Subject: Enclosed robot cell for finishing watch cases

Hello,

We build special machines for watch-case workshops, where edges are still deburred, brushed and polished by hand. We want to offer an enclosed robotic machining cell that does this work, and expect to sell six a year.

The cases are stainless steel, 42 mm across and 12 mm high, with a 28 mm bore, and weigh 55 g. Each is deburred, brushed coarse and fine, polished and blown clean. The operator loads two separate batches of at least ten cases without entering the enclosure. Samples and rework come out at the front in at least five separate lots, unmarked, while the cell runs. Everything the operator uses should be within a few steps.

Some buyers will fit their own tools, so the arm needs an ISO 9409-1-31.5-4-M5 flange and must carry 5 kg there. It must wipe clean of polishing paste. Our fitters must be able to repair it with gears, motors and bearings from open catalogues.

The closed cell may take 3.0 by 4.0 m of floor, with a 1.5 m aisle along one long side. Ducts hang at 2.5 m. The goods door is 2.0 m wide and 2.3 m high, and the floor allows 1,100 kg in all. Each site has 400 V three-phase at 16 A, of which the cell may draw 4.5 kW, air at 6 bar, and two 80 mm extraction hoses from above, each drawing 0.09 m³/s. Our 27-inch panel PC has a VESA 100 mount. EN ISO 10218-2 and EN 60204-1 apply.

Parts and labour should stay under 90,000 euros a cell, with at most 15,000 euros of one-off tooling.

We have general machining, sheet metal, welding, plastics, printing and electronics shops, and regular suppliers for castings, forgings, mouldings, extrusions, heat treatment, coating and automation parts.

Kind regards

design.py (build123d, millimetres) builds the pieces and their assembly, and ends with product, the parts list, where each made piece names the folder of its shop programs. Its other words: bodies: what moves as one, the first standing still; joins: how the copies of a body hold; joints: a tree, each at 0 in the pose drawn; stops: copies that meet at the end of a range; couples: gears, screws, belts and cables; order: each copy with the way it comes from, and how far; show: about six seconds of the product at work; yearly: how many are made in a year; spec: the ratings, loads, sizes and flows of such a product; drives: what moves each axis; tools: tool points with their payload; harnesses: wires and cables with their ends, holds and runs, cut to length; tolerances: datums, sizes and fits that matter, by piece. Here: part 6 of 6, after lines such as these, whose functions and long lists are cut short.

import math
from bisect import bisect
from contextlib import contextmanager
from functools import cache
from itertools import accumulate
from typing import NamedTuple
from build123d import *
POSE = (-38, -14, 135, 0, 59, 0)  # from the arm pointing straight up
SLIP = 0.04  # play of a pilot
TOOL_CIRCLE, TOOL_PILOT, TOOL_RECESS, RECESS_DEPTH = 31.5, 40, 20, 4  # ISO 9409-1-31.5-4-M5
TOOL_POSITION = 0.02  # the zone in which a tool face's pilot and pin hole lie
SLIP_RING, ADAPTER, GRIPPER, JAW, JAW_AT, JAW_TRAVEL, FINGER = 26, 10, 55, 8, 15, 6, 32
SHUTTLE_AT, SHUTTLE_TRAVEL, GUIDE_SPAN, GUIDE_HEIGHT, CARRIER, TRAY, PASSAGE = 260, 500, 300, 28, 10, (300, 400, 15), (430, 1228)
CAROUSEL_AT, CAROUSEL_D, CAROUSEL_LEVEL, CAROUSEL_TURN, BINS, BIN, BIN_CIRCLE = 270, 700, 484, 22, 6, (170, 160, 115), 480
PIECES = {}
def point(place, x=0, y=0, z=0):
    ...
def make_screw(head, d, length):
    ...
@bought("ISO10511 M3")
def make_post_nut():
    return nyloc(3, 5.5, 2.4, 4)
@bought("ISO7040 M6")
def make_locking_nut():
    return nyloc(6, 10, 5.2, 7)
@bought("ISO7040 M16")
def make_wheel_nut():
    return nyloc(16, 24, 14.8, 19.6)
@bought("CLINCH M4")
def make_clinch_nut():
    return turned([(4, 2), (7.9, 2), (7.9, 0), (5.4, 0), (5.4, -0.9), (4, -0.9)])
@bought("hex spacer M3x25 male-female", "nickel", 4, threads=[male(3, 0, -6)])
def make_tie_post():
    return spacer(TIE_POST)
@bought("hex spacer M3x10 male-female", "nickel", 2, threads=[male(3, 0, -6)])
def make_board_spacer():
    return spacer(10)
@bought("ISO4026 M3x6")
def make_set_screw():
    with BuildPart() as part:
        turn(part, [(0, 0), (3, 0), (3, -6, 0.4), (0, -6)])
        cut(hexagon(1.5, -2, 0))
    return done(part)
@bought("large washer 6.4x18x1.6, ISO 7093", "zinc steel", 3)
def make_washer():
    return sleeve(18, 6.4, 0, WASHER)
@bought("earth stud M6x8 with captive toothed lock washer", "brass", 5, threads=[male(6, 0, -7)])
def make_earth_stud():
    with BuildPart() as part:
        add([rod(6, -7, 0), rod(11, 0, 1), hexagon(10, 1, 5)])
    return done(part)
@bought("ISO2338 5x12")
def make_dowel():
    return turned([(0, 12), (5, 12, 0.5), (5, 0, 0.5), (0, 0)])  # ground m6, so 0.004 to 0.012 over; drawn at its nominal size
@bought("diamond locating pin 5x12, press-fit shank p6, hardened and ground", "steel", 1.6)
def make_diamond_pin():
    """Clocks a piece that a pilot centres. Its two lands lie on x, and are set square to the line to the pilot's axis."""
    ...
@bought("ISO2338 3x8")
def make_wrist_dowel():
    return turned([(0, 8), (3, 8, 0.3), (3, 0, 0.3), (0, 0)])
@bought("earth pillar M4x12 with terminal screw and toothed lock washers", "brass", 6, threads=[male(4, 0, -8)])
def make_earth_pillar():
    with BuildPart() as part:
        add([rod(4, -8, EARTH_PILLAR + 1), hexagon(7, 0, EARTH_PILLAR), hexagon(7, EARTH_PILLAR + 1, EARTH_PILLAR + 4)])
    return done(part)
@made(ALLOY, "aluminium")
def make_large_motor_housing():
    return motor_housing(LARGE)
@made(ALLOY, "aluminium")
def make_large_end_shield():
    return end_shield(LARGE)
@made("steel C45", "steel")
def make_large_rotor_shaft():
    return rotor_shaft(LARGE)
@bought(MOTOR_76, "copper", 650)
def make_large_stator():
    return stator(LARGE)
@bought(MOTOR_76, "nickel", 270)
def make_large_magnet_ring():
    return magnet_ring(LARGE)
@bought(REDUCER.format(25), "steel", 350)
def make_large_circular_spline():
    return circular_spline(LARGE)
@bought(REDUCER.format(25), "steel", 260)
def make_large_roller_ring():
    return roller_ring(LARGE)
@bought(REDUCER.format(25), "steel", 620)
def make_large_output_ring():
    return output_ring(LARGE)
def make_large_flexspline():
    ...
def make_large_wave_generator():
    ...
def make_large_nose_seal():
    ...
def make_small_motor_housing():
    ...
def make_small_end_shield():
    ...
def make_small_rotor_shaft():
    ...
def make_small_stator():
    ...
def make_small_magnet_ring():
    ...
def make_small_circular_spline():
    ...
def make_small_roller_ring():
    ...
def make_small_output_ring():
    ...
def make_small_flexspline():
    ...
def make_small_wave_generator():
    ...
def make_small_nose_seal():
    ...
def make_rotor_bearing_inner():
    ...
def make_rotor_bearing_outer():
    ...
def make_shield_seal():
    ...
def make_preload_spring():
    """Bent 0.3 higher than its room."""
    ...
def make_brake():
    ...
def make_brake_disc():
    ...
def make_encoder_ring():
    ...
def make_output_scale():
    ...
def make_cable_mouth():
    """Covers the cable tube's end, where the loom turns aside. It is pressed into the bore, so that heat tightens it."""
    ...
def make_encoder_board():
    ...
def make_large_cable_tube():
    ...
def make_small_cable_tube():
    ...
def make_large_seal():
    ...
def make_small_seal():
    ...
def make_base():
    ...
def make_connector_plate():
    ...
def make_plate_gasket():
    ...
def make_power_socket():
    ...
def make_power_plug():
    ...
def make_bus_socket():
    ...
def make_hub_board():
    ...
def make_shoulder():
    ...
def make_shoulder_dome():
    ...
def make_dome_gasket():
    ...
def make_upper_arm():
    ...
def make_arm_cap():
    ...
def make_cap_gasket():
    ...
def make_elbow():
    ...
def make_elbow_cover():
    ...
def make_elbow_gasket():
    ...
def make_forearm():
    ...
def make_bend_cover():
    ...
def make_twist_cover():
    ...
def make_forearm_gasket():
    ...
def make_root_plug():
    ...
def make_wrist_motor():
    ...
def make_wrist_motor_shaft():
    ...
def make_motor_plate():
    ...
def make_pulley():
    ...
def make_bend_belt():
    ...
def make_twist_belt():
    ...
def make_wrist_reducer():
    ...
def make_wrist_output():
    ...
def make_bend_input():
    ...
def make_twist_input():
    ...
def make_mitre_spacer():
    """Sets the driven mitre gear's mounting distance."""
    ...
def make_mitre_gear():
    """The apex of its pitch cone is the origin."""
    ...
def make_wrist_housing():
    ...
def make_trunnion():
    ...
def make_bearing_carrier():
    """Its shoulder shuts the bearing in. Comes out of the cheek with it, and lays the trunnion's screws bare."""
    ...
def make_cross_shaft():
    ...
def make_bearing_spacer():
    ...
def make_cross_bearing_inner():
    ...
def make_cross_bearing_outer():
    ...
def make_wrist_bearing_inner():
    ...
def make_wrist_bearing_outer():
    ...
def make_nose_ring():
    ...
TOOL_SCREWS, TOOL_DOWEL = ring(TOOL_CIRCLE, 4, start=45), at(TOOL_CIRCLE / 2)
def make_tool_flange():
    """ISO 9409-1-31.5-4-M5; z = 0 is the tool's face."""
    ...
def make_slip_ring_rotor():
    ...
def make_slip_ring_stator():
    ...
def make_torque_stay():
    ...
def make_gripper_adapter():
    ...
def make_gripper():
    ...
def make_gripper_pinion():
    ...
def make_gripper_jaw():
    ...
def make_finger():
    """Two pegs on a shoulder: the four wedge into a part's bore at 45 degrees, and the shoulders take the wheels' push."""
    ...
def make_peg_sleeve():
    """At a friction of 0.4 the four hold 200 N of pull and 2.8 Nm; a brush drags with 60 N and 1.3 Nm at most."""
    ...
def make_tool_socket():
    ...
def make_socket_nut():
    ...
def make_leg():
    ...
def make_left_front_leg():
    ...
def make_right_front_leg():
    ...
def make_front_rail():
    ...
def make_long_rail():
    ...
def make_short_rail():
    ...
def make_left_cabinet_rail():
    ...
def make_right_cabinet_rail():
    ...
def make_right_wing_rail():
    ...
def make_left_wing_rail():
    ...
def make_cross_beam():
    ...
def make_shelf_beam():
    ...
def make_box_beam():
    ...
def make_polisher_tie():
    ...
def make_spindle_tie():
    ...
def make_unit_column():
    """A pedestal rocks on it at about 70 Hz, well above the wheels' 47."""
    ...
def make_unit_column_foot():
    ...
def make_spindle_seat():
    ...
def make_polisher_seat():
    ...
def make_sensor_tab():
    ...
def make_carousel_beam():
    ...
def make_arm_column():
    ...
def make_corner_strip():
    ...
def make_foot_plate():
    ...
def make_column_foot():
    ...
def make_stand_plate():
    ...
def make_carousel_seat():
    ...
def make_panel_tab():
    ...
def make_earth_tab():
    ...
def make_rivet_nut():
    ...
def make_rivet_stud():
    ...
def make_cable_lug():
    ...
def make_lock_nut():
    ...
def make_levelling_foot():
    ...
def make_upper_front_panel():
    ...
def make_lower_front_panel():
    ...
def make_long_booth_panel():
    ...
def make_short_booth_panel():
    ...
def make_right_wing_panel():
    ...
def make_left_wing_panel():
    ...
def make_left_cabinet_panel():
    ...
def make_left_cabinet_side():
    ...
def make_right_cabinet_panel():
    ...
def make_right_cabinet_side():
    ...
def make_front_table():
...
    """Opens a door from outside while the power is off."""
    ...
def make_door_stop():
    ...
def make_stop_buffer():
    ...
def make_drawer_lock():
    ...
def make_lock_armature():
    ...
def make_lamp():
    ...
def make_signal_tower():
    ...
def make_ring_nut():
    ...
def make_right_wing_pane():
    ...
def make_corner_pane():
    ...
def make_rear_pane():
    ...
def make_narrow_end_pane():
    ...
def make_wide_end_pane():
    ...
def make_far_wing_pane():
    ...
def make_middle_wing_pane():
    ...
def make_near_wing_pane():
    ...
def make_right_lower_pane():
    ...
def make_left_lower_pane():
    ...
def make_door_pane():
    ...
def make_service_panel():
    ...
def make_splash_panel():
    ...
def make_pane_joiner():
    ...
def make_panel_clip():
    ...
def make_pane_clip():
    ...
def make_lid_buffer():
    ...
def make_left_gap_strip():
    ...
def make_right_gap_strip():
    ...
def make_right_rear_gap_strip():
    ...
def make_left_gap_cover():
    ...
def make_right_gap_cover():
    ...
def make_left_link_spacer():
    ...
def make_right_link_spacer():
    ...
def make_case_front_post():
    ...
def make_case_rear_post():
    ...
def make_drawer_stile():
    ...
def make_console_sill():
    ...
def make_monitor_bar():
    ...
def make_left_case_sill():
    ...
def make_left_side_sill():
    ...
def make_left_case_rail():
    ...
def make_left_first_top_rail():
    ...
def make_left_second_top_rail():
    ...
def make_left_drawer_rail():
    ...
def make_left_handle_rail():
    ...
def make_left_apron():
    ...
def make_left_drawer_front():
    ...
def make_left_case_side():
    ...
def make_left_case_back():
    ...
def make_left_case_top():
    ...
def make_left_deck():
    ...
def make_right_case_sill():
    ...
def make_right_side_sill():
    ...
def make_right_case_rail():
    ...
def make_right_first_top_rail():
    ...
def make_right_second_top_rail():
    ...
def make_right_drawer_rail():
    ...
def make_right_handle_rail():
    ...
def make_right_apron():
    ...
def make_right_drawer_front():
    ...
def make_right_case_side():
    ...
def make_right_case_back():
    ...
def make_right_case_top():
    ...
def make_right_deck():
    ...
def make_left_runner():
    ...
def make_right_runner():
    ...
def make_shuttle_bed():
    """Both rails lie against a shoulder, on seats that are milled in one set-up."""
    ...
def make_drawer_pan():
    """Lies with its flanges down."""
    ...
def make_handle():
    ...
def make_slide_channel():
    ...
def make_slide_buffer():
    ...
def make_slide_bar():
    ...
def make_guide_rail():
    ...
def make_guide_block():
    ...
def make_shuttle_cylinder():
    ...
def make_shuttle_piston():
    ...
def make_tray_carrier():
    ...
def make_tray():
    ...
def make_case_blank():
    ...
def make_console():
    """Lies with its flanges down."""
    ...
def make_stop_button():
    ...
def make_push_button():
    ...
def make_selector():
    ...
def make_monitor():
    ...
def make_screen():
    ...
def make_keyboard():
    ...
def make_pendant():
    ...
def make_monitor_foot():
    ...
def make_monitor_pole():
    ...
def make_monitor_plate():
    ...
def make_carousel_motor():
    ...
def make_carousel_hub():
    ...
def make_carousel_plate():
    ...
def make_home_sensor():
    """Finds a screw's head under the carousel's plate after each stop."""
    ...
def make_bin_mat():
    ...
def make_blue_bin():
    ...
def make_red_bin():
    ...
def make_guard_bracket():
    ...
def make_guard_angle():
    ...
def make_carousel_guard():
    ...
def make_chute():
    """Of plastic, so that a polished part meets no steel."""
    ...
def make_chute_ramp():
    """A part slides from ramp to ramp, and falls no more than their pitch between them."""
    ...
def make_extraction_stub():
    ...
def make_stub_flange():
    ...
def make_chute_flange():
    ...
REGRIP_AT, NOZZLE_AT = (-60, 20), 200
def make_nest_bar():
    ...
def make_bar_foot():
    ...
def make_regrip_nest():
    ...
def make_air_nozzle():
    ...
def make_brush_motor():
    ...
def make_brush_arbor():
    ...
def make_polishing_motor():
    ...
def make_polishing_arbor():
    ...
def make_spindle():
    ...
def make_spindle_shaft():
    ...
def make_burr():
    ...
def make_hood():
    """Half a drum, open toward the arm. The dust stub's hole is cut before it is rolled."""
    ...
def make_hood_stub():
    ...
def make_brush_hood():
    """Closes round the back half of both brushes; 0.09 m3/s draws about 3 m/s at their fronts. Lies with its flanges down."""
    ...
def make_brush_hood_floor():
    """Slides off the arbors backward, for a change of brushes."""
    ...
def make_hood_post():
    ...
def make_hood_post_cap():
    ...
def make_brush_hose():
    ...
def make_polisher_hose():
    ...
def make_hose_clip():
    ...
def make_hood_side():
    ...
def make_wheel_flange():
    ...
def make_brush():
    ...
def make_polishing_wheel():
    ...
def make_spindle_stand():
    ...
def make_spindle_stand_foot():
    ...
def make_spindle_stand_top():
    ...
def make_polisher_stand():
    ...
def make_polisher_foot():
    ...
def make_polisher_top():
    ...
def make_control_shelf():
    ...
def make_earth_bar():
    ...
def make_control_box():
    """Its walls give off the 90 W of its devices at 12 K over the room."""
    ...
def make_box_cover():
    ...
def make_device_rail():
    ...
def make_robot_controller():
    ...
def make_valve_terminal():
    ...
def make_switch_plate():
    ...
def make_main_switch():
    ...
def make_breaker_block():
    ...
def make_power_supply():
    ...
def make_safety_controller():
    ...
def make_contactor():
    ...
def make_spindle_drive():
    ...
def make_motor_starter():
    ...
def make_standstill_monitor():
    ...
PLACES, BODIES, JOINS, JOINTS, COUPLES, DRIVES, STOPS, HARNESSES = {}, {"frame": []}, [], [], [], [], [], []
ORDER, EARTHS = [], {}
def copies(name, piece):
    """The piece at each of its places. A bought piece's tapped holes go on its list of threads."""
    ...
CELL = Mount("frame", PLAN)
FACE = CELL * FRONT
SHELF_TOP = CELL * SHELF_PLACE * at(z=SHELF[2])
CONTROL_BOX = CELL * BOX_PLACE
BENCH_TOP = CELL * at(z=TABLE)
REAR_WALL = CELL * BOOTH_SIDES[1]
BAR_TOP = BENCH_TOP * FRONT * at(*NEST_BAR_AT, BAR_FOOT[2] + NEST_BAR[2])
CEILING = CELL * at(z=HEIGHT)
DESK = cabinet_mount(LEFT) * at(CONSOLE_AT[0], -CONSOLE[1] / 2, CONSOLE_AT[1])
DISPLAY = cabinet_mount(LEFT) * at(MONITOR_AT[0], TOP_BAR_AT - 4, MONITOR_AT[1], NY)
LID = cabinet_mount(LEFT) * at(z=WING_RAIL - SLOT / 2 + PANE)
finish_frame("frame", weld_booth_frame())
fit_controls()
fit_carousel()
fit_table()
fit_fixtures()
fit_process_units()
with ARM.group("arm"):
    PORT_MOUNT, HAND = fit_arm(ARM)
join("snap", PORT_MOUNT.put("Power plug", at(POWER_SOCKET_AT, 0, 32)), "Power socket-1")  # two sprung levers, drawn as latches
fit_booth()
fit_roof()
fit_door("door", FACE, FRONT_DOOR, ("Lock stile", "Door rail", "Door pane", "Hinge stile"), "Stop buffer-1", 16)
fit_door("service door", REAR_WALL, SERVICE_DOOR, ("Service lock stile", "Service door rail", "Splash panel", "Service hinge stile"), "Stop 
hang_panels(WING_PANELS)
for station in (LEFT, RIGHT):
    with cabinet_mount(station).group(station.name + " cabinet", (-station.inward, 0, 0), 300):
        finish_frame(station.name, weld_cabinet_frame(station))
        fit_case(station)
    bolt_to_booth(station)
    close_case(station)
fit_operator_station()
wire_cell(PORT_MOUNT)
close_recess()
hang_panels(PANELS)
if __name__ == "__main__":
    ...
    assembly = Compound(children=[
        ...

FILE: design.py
        *copies("Large flexspline", make_large_flexspline()),  # Large flexspline
        *copies("Large wave generator", make_large_wave_generator()),  # Large wave generator
        *copies("Large nose seal", make_large_nose_seal()),  # Large nose seal
        *copies("Small motor housing", make_small_motor_housing()),  # Small motor housing
        *copies("Small end shield", make_small_end_shield()),  # Small end shield
        *copies("Small rotor shaft", make_small_rotor_shaft()),  # Small rotor shaft
        *copies("Small stator", make_small_stator()),  # Small stator
        *copies("Small magnet ring", make_small_magnet_ring()),  # Small magnet ring
        *copies("Small circular spline", make_small_circular_spline()),  # Small circular spline
        *copies("Small roller ring", make_small_roller_ring()),  # Small roller ring
        *copies("Small output ring", make_small_output_ring()),  # Small output ring
        *copies("Small flexspline", make_small_flexspline()),  # Small flexspline
        *copies("Small wave generator", make_small_wave_generator()),  # Small wave generator
        *copies("Small nose seal", make_small_nose_seal()),  # Small nose seal
        *copies("Rotor bearing inner", make_rotor_bearing_inner()),  # Rotor bearing inner
        *copies("Rotor bearing outer", make_rotor_bearing_outer()),  # Rotor bearing outer
        *copies("Shield seal", make_shield_seal()),  # Shield seal
        *copies("Preload spring", make_preload_spring()),  # Preload spring
        *copies("Brake", make_brake()),  # Brake
        *copies("Brake disc", make_brake_disc()),  # Brake disc
        *copies("Encoder ring", make_encoder_ring()),  # Encoder ring
        *copies("Output scale", make_output_scale()),  # Output scale
        *copies("Cable mouth", make_cable_mouth()),  # Cable mouth
        *copies("Encoder board", make_encoder_board()),  # Encoder board
        *copies("Large cable tube", make_large_cable_tube()),  # Large cable tube
        *copies("Small cable tube", make_small_cable_tube()),  # Small cable tube
        *copies("Large seal", make_large_seal()),  # Large seal
        *copies("Small seal", make_small_seal()),  # Small seal
        *copies("Base", make_base()),  # Base
        *copies("Connector plate", make_connector_plate()),  # Connector plate
        *copies("Plate gasket", make_plate_gasket()),  # Plate gasket
        *copies("Power socket", make_power_socket()),  # Power socket
        *copies("Power plug", make_power_plug()),  # Power plug
        *copies("Bus socket", make_bus_socket()),  # Bus socket
        *copies("Hub board", make_hub_board()),  # Hub board
        *copies("Shoulder", make_shoulder()),  # Shoulder
        *copies("Shoulder dome", make_shoulder_dome()),  # Shoulder dome
        *copies("Dome gasket", make_dome_gasket()),  # Dome gasket
        *copies("Upper arm", make_upper_arm()),  # Upper arm
        *copies("Arm cap", make_arm_cap()),  # Arm cap
        *copies("Cap gasket", make_cap_gasket()),  # Cap gasket
        *copies("Elbow", make_elbow()),  # Elbow
        *copies("Elbow cover", make_elbow_cover()),  # Elbow cover
        *copies("Elbow gasket", make_elbow_gasket()),  # Elbow gasket
        *copies("Forearm", make_forearm()),  # Forearm
        *copies("Bend cover", make_bend_cover()),  # Bend cover
        *copies("Twist cover", make_twist_cover()),  # Twist cover
        *copies("Forearm gasket", make_forearm_gasket()),  # Forearm gasket
        *copies("Root plug", make_root_plug()),  # Root plug
        *copies("Wrist motor", make_wrist_motor()),  # Wrist motor
        *copies("Wrist motor shaft", make_wrist_motor_shaft()),  # Wrist motor shaft
        *copies("Motor plate", make_motor_plate()),  # Motor plate
        *copies("Pulley", make_pulley()),  # Pulley
        *copies("Bend belt", make_bend_belt()),  # Bend belt
        *copies("Twist belt", make_twist_belt()),  # Twist belt
        *copies("Wrist reducer", make_wrist_reducer()),  # Wrist reducer
        *copies("Wrist output", make_wrist_output()),  # Wrist output
        *copies("Bend input", make_bend_input()),  # Bend input
        *copies("Twist input", make_twist_input()),  # Twist input
        *copies("Mitre spacer", make_mitre_spacer()),  # Mitre spacer
        *copies("Mitre gear", make_mitre_gear()),  # Mitre gear
        *copies("Wrist housing", make_wrist_housing()),  # Wrist housing
        *copies("Trunnion", make_trunnion()),  # Trunnion
        *copies("Bearing carrier", make_bearing_carrier()),  # Bearing carrier
        *copies("Cross shaft", make_cross_shaft()),  # Cross shaft
        *copies("Bearing spacer", make_bearing_spacer()),  # Bearing spacer
        *copies("Cross bearing inner", make_cross_bearing_inner()),  # Cross bearing inner
        *copies("Cross bearing outer", make_cross_bearing_outer()),  # Cross bearing outer
        *copies("Wrist bearing inner", make_wrist_bearing_inner()),  # Wrist bearing inner
        *copies("Wrist bearing outer", make_wrist_bearing_outer()),  # Wrist bearing outer
        *copies("Nose ring", make_nose_ring()),  # Nose ring
        *copies("Tool flange", make_tool_flange()),  # Tool flange
        *copies("Slip ring rotor", make_slip_ring_rotor()),  # Slip ring rotor
        *copies("Slip ring stator", make_slip_ring_stator()),  # Slip ring stator
        *copies("Torque stay", make_torque_stay()),  # Torque stay
        *copies("Gripper adapter", make_gripper_adapter()),  # Gripper adapter
        *copies("Gripper", make_gripper()),  # Gripper
        *copies("Gripper pinion", make_gripper_pinion()),  # Gripper pinion
        *copies("Gripper jaw", make_gripper_jaw()),  # Gripper jaw
        *copies("Finger", make_finger()),  # Finger
        *copies("Peg sleeve", make_peg_sleeve()),  # Peg sleeve
        *copies("Tool socket", make_tool_socket()),  # Tool socket
        *copies("Socket nut", make_socket_nut()),  # Socket nut
        *copies("Leg", make_leg()),  # Leg
        *copies("Left front leg", make_left_front_leg()),  # Left front leg
        *copies("Right front leg", make_right_front_leg()),  # Right front leg
        *copies("Front rail", make_front_rail()),  # Front rail
        *copies("Long rail", make_long_rail()),  # Long rail
        *copies("Short rail", make_short_rail()),  # Short rail
        *copies("Left cabinet rail", make_left_cabinet_rail()),  # Left cabinet rail
        *copies("Right cabinet rail", make_right_cabinet_rail()),  # Right cabinet rail
        *copies("Right wing rail", make_right_wing_rail()),  # Right wing rail
        *copies("Left wing rail", make_left_wing_rail()),  # Left wing rail
        *copies("Cross beam", make_cross_beam()),  # Cross beam
        *copies("Shelf beam", make_shelf_beam()),  # Shelf beam
        *copies("Box beam", make_box_beam()),  # Box beam
        *copies("Polisher tie", make_polisher_tie()),  # Polisher tie
        *copies("Spindle tie", make_spindle_tie()),  # Spindle tie
        *copies("Unit column", make_unit_column()),  # Unit column
        *copies("Unit column foot", make_unit_column_foot()),  # Unit column foot
        *copies("Spindle seat", make_spindle_seat()),  # Spindle seat
        *copies("Polisher seat", make_polisher_seat()),  # Polisher seat
        *copies("Sensor tab", make_sensor_tab()),  # Sensor tab
        *copies("Carousel beam", make_carousel_beam()),  # Carousel beam
        *copies("Arm column", make_arm_column()),  # Arm column
        *copies("Corner strip", make_corner_strip()),  # Corner strip
        *copies("Foot plate", make_foot_plate()),  # Foot plate
        *copies("Column foot", make_column_foot()),  # Column foot
        *copies("Stand plate", make_stand_plate()),  # Stand plate
        *copies("Carousel seat", make_carousel_seat()),  # Carousel seat
        *copies("Panel tab", make_panel_tab()),  # Panel tab
        *copies("Earth tab", make_earth_tab()),  # Earth tab
        *copies("Rivet nut", make_rivet_nut()),  # Rivet nut
        *copies("Rivet stud", make_rivet_stud()),  # Rivet stud
        *copies("Cable lug", make_cable_lug()),  # Cable lug
        *copies("Lock nut", make_lock_nut()),  # Lock nut
        *copies("Levelling foot", make_levelling_foot()),  # Levelling foot
        *copies("Upper front panel", make_upper_front_panel()),  # Upper front panel
        *copies("Lower front panel", make_lower_front_panel()),  # Lower front panel
        *copies("Long booth panel", make_long_booth_panel()),  # Long booth panel
        *copies("Short booth panel", make_short_booth_panel()),  # Short booth panel
        *copies("Right wing panel", make_right_wing_panel()),  # Right wing panel
        *copies("Left wing panel", make_left_wing_panel()),  # Left wing panel
        *copies("Left cabinet panel", make_left_cabinet_panel()),  # Left cabinet panel
        *copies("Left cabinet side", make_left_cabinet_side()),  # Left cabinet side
        *copies("Right cabinet panel", make_right_cabinet_panel()),  # Right cabinet panel
        *copies("Right cabinet side", make_right_cabinet_side()),  # Right cabinet side
        *copies("Front table", make_front_table()),  # Front table
        *copies("Rear table", make_rear_table()),  # Rear table
        *copies("Threshold", make_threshold()),  # Threshold
        *copies("Arm grommet", make_arm_grommet()),  # Arm grommet
        *copies("Units grommet", make_units_grommet()),  # Units grommet
        *copies("Booth grommet", make_booth_grommet()),  # Booth grommet
        *copies("Air grommet", make_air_grommet()),  # Air grommet
        *copies("Lock grommet", make_lock_grommet()),  # Lock grommet
        *copies("Table grommet", make_table_grommet()),  # Table grommet
        *copies("Panel grommet", make_panel_grommet()),  # Panel grommet
        *copies("Left roof", make_left_roof()),  # Left roof
        *copies("Right roof", make_right_roof()),  # Right roof
        *copies("Corner cube", make_corner_cube()),  # Corner cube
        *copies("Left door post", make_left_door_post()),  # Left door post
        *copies("Right door post", make_right_door_post()),  # Right door post
        *copies("Wing post", make_wing_post()),  # Wing post
        *copies("Rear post", make_rear_post()),  # Rear post
        *copies("Hinge post", make_hinge_post()),  # Hinge post
        *copies("Right wing sill", make_right_wing_sill()),  # Right wing sill
        *copies("Rear sill", make_rear_sill()),  # Rear sill
        *copies("End sill", make_end_sill()),  # End sill
        *copies("Left wing sill", make_left_wing_sill()),  # Left wing sill
        *copies("Mullion", make_mullion()),  # Mullion
        *copies("Braced mullion", make_braced_mullion()),  # Braced mullion
        *copies("Wing mullion", make_wing_mullion()),  # Wing mullion
        *copies("Short mullion", make_short_mullion()),  # Short mullion
        *copies("Right transom", make_right_transom()),  # Right transom
        *copies("Left transom", make_left_transom()),  # Left transom
        *copies("Door header", make_door_header()),  # Door header
        *copies("Right wing header", make_right_wing_header()),  # Right wing header
        *copies("Rear header", make_rear_header()),  # Rear header
        *copies("End header", make_end_header()),  # End header
        *copies("Left wing header", make_left_wing_header()),  # Left wing header
        *copies("Roof beam", make_roof_beam()),  # Roof beam
        *copies("Brace", make_brace()),  # Brace
        *copies("Hinge stile", make_hinge_stile()),  # Hinge stile
        *copies("Lock stile", make_lock_stile()),  # Lock stile
        *copies("Door rail", make_door_rail()),  # Door rail
        *copies("Service hinge stile", make_service_hinge_stile()),  # Service hinge stile
        *copies("Service lock stile", make_service_lock_stile()),  # Service lock stile
        *copies("Service door rail", make_service_door_rail()),  # Service door rail
        *copies("End brace", make_end_brace()),  # End brace
        *copies("Post leaf", make_post_leaf()),  # Post leaf
        *copies("Door leaf", make_door_leaf()),  # Door leaf
        *copies("Door knob", make_door_knob()),  # Door knob
        *copies("Hanger knob", make_hanger_knob()),  # Hanger knob
        *copies("Guard lock", make_guard_lock()),  # Guard lock
        *copies("Key release", make_key_release()),  # Key release
        *copies("Door stop", make_door_stop()),  # Door stop
        *copies("Stop buffer", make_stop_buffer()),  # Stop buffer
        *copies("Drawer lock", make_drawer_lock()),  # Drawer lock
        *copies("Lock armature", make_lock_armature()),  # Lock armature
        *copies("Lamp", make_lamp()),  # Lamp
        *copies("Signal tower", make_signal_tower()),  # Signal tower
        *copies("Ring nut", make_ring_nut()),  # Ring nut
        *copies("Right wing pane", make_right_wing_pane()),  # Right wing pane
        *copies("Corner pane", make_corner_pane()),  # Corner pane
        *copies("Rear pane", make_rear_pane()),  # Rear pane
        *copies("Narrow end pane", make_narrow_end_pane()),  # Narrow end pane
        *copies("Wide end pane", make_wide_end_pane()),  # Wide end pane
        *copies("Far wing pane", make_far_wing_pane()),  # Far wing pane
        *copies("Middle wing pane", make_middle_wing_pane()),  # Middle wing pane
        *copies("Near wing pane", make_near_wing_pane()),  # Near wing pane
        *copies("Right lower pane", make_right_lower_pane()),  # Right lower pane
        *copies("Left lower pane", make_left_lower_pane()),  # Left lower pane
        *copies("Door pane", make_door_pane()),  # Door pane
        *copies("Service panel", make_service_panel()),  # Service panel
        *copies("Splash panel", make_splash_panel()),  # Splash panel
        *copies("Pane joiner", make_pane_joiner()),  # Pane joiner
        *copies("Panel clip", make_panel_clip()),  # Panel clip
        *copies("Pane clip", make_pane_clip()),  # Pane clip
        *copies("Lid buffer", make_lid_buffer()),  # Lid buffer
        *copies("Left gap strip", make_left_gap_strip()),  # Left gap strip
        *copies("Right gap strip", make_right_gap_strip()),  # Right gap strip
        *copies("Right rear gap strip", make_right_rear_gap_strip()),  # Right rear gap strip
        *copies("Left gap cover", make_left_gap_cover()),  # Left gap cover
        *copies("Right gap cover", make_right_gap_cover()),  # Right gap cover
        *copies("Left link spacer", make_left_link_spacer()),  # Left link spacer
        *copies("Right link spacer", make_right_link_spacer()),  # Right link spacer
        *copies("Case front post", make_case_front_post()),  # Case front post
        *copies("Case rear post", make_case_rear_post()),  # Case rear post
        *copies("Drawer stile", make_drawer_stile()),  # Drawer stile
        *copies("Console sill", make_console_sill()),  # Console sill
        *copies("Monitor bar", make_monitor_bar()),  # Monitor bar
        *copies("Left case sill", make_left_case_sill()),  # Left case sill
        *copies("Left side sill", make_left_side_sill()),  # Left side sill
        *copies("Left case rail", make_left_case_rail()),  # Left case rail
        *copies("Left first top rail", make_left_first_top_rail()),  # Left first top rail
        *copies("Left second top rail", make_left_second_top_rail()),  # Left second top rail
        *copies("Left drawer rail", make_left_drawer_rail()),  # Left drawer rail
        *copies("Left handle rail", make_left_handle_rail()),  # Left handle rail
        *copies("Left apron", make_left_apron()),  # Left apron
        *copies("Left drawer front", make_left_drawer_front()),  # Left drawer front
        *copies("Left case side", make_left_case_side()),  # Left case side
        *copies("Left case back", make_left_case_back()),  # Left case back
        *copies("Left case top", make_left_case_top()),  # Left case top

        *copies("Left deck", make_left_deck()),  # Left deck
        *copies("Right case sill", make_right_case_sill()),  # Right case sill
        *copies("Right side sill", make_right_side_sill()),  # Right side sill
        *copies("Right case rail", make_right_case_rail()),  # Right case rail
        *copies("Right first top rail", make_right_first_top_rail()),  # Right first top rail
        *copies("Right second top rail", make_right_second_top_rail()),  # Right second top rail
        *copies("Right drawer rail", make_right_drawer_rail()),  # Right drawer rail
        *copies("Right handle rail", make_right_handle_rail()),  # Right handle rail
        *copies("Right apron", make_right_apron()),  # Right apron
        *copies("Right drawer front", make_right_drawer_front()),  # Right drawer front
        *copies("Right case side", make_right_case_side()),  # Right case side
        *copies("Right case back", make_right_case_back()),  # Right case back
        *copies("Right case top", make_right_case_top()),  # Right case top
        *copies("Right deck", make_right_deck()),  # Right deck
        *copies("Left runner", make_left_runner()),  # Left runner
        *copies("Right runner", make_right_runner()),  # Right runner
        *copies("Shuttle bed", make_shuttle_bed()),  # Shuttle bed
        *copies("Drawer pan", make_drawer_pan()),  # Drawer pan
        *copies("Handle", make_handle()),  # Handle
        *copies("Slide channel", make_slide_channel()),  # Slide channel
        *copies("Slide buffer", make_slide_buffer()),  # Slide buffer
        *copies("Slide bar", make_slide_bar()),  # Slide bar
        *copies("Guide rail", make_guide_rail()),  # Guide rail
        *copies("Guide block", make_guide_block()),  # Guide block
        *copies("Shuttle cylinder", make_shuttle_cylinder()),  # Shuttle cylinder
        *copies("Shuttle piston", make_shuttle_piston()),  # Shuttle piston
        *copies("Tray carrier", make_tray_carrier()),  # Tray carrier
        *copies("Tray", make_tray()),  # Tray
        *copies("Case blank", make_case_blank()),  # Case blank
        *copies("Console", make_console()),  # Console
        *copies("Stop button", make_stop_button()),  # Stop button
        *copies("Push button", make_push_button()),  # Push button
        *copies("Selector", make_selector()),  # Selector
        *copies("Monitor", make_monitor()),  # Monitor
        *copies("Screen", make_screen()),  # Screen
        *copies("Keyboard", make_keyboard()),  # Keyboard
        *copies("Pendant", make_pendant()),  # Pendant
        *copies("Monitor foot", make_monitor_foot()),  # Monitor foot
        *copies("Monitor pole", make_monitor_pole()),  # Monitor pole
        *copies("Monitor plate", make_monitor_plate()),  # Monitor plate
        *copies("Carousel motor", make_carousel_motor()),  # Carousel motor
        *copies("Carousel hub", make_carousel_hub()),  # Carousel hub
        *copies("Carousel plate", make_carousel_plate()),  # Carousel plate
        *copies("Home sensor", make_home_sensor()),  # Home sensor
        *copies("Bin mat", make_bin_mat()),  # Bin mat
        *copies("Blue bin", make_blue_bin()),  # Blue bin
        *copies("Red bin", make_red_bin()),  # Red bin
        *copies("Guard bracket", make_guard_bracket()),  # Guard bracket
        *copies("Guard angle", make_guard_angle()),  # Guard angle
        *copies("Carousel guard", make_carousel_guard()),  # Carousel guard
        *copies("Chute", make_chute()),  # Chute
        *copies("Chute ramp", make_chute_ramp()),  # Chute ramp
        *copies("Extraction stub", make_extraction_stub()),  # Extraction stub
        *copies("Stub flange", make_stub_flange()),  # Stub flange
        *copies("Chute flange", make_chute_flange()),  # Chute flange
        *copies("Nest bar", make_nest_bar()),  # Nest bar
        *copies("Bar foot", make_bar_foot()),  # Bar foot
        *copies("Regrip nest", make_regrip_nest()),  # Regrip nest
        *copies("Air nozzle", make_air_nozzle()),  # Air nozzle
        *copies("Brush motor", make_brush_motor()),  # Brush motor
        *copies("Brush arbor", make_brush_arbor()),  # Brush arbor
        *copies("Polishing motor", make_polishing_motor()),  # Polishing motor
        *copies("Polishing arbor", make_polishing_arbor()),  # Polishing arbor
        *copies("Spindle", make_spindle()),  # Spindle
        *copies("Spindle shaft", make_spindle_shaft()),  # Spindle shaft
        *copies("Burr", make_burr()),  # Burr
        *copies("Hood", make_hood()),  # Hood
        *copies("Hood stub", make_hood_stub()),  # Hood stub
        *copies("Brush hood", make_brush_hood()),  # Brush hood
        *copies("Brush hood floor", make_brush_hood_floor()),  # Brush hood floor
        *copies("Hood post", make_hood_post()),  # Hood post
        *copies("Hood post cap", make_hood_post_cap()),  # Hood post cap
        *copies("Brush hose", make_brush_hose()),  # Brush hose
        *copies("Polisher hose", make_polisher_hose()),  # Polisher hose
        *copies("Hose clip", make_hose_clip()),  # Hose clip
        *copies("Hood side", make_hood_side()),  # Hood side
        *copies("Wheel flange", make_wheel_flange()),  # Wheel flange
        *copies("Brush", make_brush()),  # Brush
        *copies("Polishing wheel", make_polishing_wheel()),  # Polishing wheel
        *copies("Spindle stand", make_spindle_stand()),  # Spindle stand
        *copies("Spindle stand foot", make_spindle_stand_foot()),  # Spindle stand foot
        *copies("Spindle stand top", make_spindle_stand_top()),  # Spindle stand top
        *copies("Polisher stand", make_polisher_stand()),  # Polisher stand
        *copies("Polisher foot", make_polisher_foot()),  # Polisher foot
        *copies("Polisher top", make_polisher_top()),  # Polisher top
        *copies("Control shelf", make_control_shelf()),  # Control shelf
        *copies("Earth bar", make_earth_bar()),  # Earth bar
        *copies("Control box", make_control_box()),  # Control box
        *copies("Box cover", make_box_cover()),  # Box cover
        *copies("Device rail", make_device_rail()),  # Device rail
        *copies("Robot controller", make_robot_controller()),  # Robot controller
        *copies("Valve terminal", make_valve_terminal()),  # Valve terminal
        *copies("Switch plate", make_switch_plate()),  # Switch plate
        *copies("Main switch", make_main_switch()),  # Main switch
        *copies("Breaker block", make_breaker_block()),  # Breaker block
        *copies("Power supply", make_power_supply()),  # Power supply
        *copies("Safety controller", make_safety_controller()),  # Safety controller
        *copies("Contactor", make_contactor()),  # Contactor
        *copies("Spindle drive", make_spindle_drive()),  # Spindle drive
        *copies("Motor starter", make_motor_starter()),  # Motor starter
        *copies("Standstill monitor", make_standstill_monitor()),  # Standstill monitor
        *copies("Button screw M3x5", make_screw("Button", 3, 5)),  # Button screw M3x5
        *copies("Button screw M3x8", make_screw("Button", 3, 8)),  # Button screw M3x8
        *copies("Button screw M4x8", make_screw("Button", 4, 8)),  # Button screw M4x8
        *copies("Button screw M4x10", make_screw("Button", 4, 10)),  # Button screw M4x10
        *copies("Button screw M4x12", make_screw("Button", 4, 12)),  # Button screw M4x12
        *copies("Button screw M4x14", make_screw("Button", 4, 14)),  # Button screw M4x14
        *copies("Button screw M5x10", make_screw("Button", 5, 10)),  # Button screw M5x10
        *copies("Button screw M5x12", make_screw("Button", 5, 12)),  # Button screw M5x12
        *copies("Button screw M6x8", make_screw("Button", 6, 8)),  # Button screw M6x8
        *copies("Button screw M6x10", make_screw("Button", 6, 10)),  # Button screw M6x10
        *copies("Button screw M6x14", make_screw("Button", 6, 14)),  # Button screw M6x14
        *copies("Button screw M6x16", make_screw("Button", 6, 16)),  # Button screw M6x16
        *copies("Button screw M6x20", make_screw("Button", 6, 20)),  # Button screw M6x20
        *copies("Button screw M6x25", make_screw("Button", 6, 25)),  # Button screw M6x25
        *copies("Button screw M6x30", make_screw("Button", 6, 30)),  # Button screw M6x30
        *copies("Button screw M6x40", make_screw("Button", 6, 40)),  # Button screw M6x40
        *copies("Button screw M6x50", make_screw("Button", 6, 50)),  # Button screw M6x50
        *copies("Button screw M8x10", make_screw("Button", 8, 10)),  # Button screw M8x10
        *copies("Cap screw M3x6", make_screw("Cap", 3, 6)),  # Cap screw M3x6
        *copies("Cap screw M3x8", make_screw("Cap", 3, 8)),  # Cap screw M3x8
        *copies("Cap screw M3x10", make_screw("Cap", 3, 10)),  # Cap screw M3x10
        *copies("Cap screw M3x12", make_screw("Cap", 3, 12)),  # Cap screw M3x12
        *copies("Cap screw M3x25", make_screw("Cap", 3, 25)),  # Cap screw M3x25
        *copies("Cap screw M4x10", make_screw("Cap", 4, 10)),  # Cap screw M4x10
        *copies("Cap screw M4x12", make_screw("Cap", 4, 12)),  # Cap screw M4x12
        *copies("Cap screw M4x16", make_screw("Cap", 4, 16)),  # Cap screw M4x16
        *copies("Cap screw M5x10", make_screw("Cap", 5, 10)),  # Cap screw M5x10
        *copies("Cap screw M5x20", make_screw("Cap", 5, 20)),  # Cap screw M5x20
        *copies("Cap screw M5x30", make_screw("Cap", 5, 30)),  # Cap screw M5x30
        *copies("Cap screw M5x35", make_screw("Cap", 5, 35)),  # Cap screw M5x35
        *copies("Cap screw M6x10", make_screw("Cap", 6, 10)),  # Cap screw M6x10
        *copies("Cap screw M6x18", make_screw("Cap", 6, 18)),  # Cap screw M6x18
        *copies("Cap screw M6x20", make_screw("Cap", 6, 20)),  # Cap screw M6x20
        *copies("Cap screw M6x25", make_screw("Cap", 6, 25)),  # Cap screw M6x25
        *copies("Cap screw M6x35", make_screw("Cap", 6, 35)),  # Cap screw M6x35
        *copies("Cap screw M6x40", make_screw("Cap", 6, 40)),  # Cap screw M6x40
        *copies("Cap screw M6x65", make_screw("Cap", 6, 65)),  # Cap screw M6x65
        *copies("Cap screw M6x70", make_screw("Cap", 6, 70)),  # Cap screw M6x70
        *copies("Cap screw M6x80", make_screw("Cap", 6, 80)),  # Cap screw M6x80
        *copies("Cap screw M8x18", make_screw("Cap", 8, 18)),  # Cap screw M8x18
        *copies("Cap screw M8x20", make_screw("Cap", 8, 20)),  # Cap screw M8x20
        *copies("Cap screw M8x30", make_screw("Cap", 8, 30)),  # Cap screw M8x30
        *copies("Cap screw M10x40", make_screw("Cap", 10, 40)),  # Cap screw M10x40
    ])

TAUGHT = {  # J1 to J6
    "waiting": (138, -14, 120, 0, 74, 0),
    "over the blank": (138.1, 19.5, 90.7, 0, 69.8, 0),
    "in the blank": (138.1, 23.6, 94.8, 0, 61.6, 0),
    "lifted": (100, 5, 72, 0, 103, 0),
    "deburring": (60.9, 17.3, 63.7, 0, 99, 100),
    "drawn back": (55, -16, 100, -35, 70, -20),
    "brush, first side": (50.1, 2.8, 90.7, -70.1, 22.8, -120),
    "brush, second side": (30.3, 7, 86.4, 76.9, 36.9, 150),
    "between the wheels": (-20, -13, 110, 40, 30, 60),
    "polishing": (-12.4, 28.3, 79.1, 78.6, 39.6, -90),
    "turning away": (-50, -10, 115, 0, 65, 0),
    "over the nest": (-134.5, 18.4, 92.9, 0, 68.7, 0),
    "in the nest": (-134.5, 22.7, 96.9, 0, 60.4, 0),
    "home": POSE,
}
GRIP = 3.9


def go(pose, seconds, **others):
    angles = {f"J{n}": round(angle - drawn, 1) for n, (angle, drawn) in enumerate(zip(TAUGHT[pose], POSE), 1)}
    return {"move": angles | {name.replace("_", " "): value for name, value in others.items()}, "seconds": seconds}


def tool_face(pilot, z):
    """The close positions on an ISO 9409-1 face. pilot: its diameter; z: a height inside the pin hole."""
    register = [0, pilot / 2, -1.5]
    return {"datums": [[0, TOOL_CIRCLE / 2, 0], register], "features": [{"at": spot, "position": TOOL_POSITION} for spot in (register, point(TOOL_DOWEL, z=z))]}


product = {
    "name": "Enclosed robotic machining cell",
    "yearly": 6,

    "pieces": PIECES,
    "bodies": BODIES,
    "joins": JOINS,
    "joints": JOINTS,  # the arm's ranges are its own; the controller's safe zones keep it off the table, the roof and the panes
    "couples": COUPLES,
    "drives": DRIVES,
    "stops": STOPS,
    "tolerances": {"Tool flange": tool_face(TOOL_RECESS, -3), "Gripper adapter": tool_face(TOOL_RECESS - SLIP, 3)},
    "tools": [{"on": "Tool flange-1", "at": point(HAND.frame), "payload_kg": 5}],
    # Rails: 400 V three-phase, 16 A, through the main switch and the breakers in the control box to the robot controller (3.6 A of 10), through the
    # contactor to the wheels' three starters and the spindle's own inverter (5.5 A of 10), and 230 V to the power supply (1.2 A of 6); 24 V from there to
    # the safety controller (7.5 A of 10); 6 bar to the valve terminal. Frames, tables and the arm's base, shoulder, upper arm and elbow each have an
    # earth stud, the shelf has the earth bar, and each 400 V motor an earth core; the wrist motors' screws bond the forearm.
    # The robot controller drives J1 to J6 and, from its safe brake output, their six brakes (arm power cable). It reads each axis on a screened,
    # terminated RS-485 pair of its own, has a seventh for the gripper, and gives them 24 V, 0.9 A, through two fuses on the hub board (arm bus cable).
    # The safety controller takes, each on two channels, both stop buttons, the enabling switch, the key selector, the four guard locks and the standstill
    # monitors. It also reads the shuttles' end sensors, and feeds monitor, lamp, tower, carousel and valves. A stop button or an open guard drops the
    # contactor, the carousel, the air and the robot controller's safe torque off, which cuts the brakes' supply with it. A door unlocks only when the
    # monitors find no back EMF on wheels and spindle, and a drawer only when its shuttle is home.
    "harnesses": HARNESSES,
    "order": ORDER,
    # A finished case is blown off in a nest and goes back to its tray; only samples and rework go down the ramps of the chute to the carousel.
    "show": [
        go("waiting", 1.8, left_shuttle=SHUTTLE_TRAVEL, right_shuttle=SHUTTLE_TRAVEL, jaw=JAW_TRAVEL),
        go("over the blank", 0.4),
        go("in the blank", 0.25),
        go("in the blank", 0.15, jaw=GRIP),
        go("over the blank", 0.25),
        go("lifted", 0.4),
        go("deburring", 0.5, spindle=2160),
        go("drawn back", 0.35),
        go("brush, first side", 0.35, fine_brush=720, coarse_brush=720),
        go("brush, second side", 0.7, fine_brush=2160, coarse_brush=2160),
        go("between the wheels", 0.4, polisher=360),
        go("polishing", 0.5, polisher=1440),
        go("turning away", 0.5),
        go("over the nest", 0.5),
        go("in the nest", 0.25),
        go("over the nest", 0.25, jaw=JAW_TRAVEL),
        go("home", 1.8, left_shuttle=0, right_shuttle=0, carousel=360 / BINS - CAROUSEL_TURN, jaw=0),
    ],
    "spec": {
        "grams": 830_000,
        "volts": 400,
        "watts": 4500,
        "mates": [["Tool flange-1", f"PCD {TOOL_CIRCLE}"], ["Monitor plate-1", "VESA 100"]],
        "flows": [{"of": "air", "bar": 6, "in": point(BAR_TOP.frame, NOZZLE_AT, 7, 11), "out": point(BAR_TOP.frame, NOZZLE_AT, 0, 43), "bore": 1.5}],
    },
}
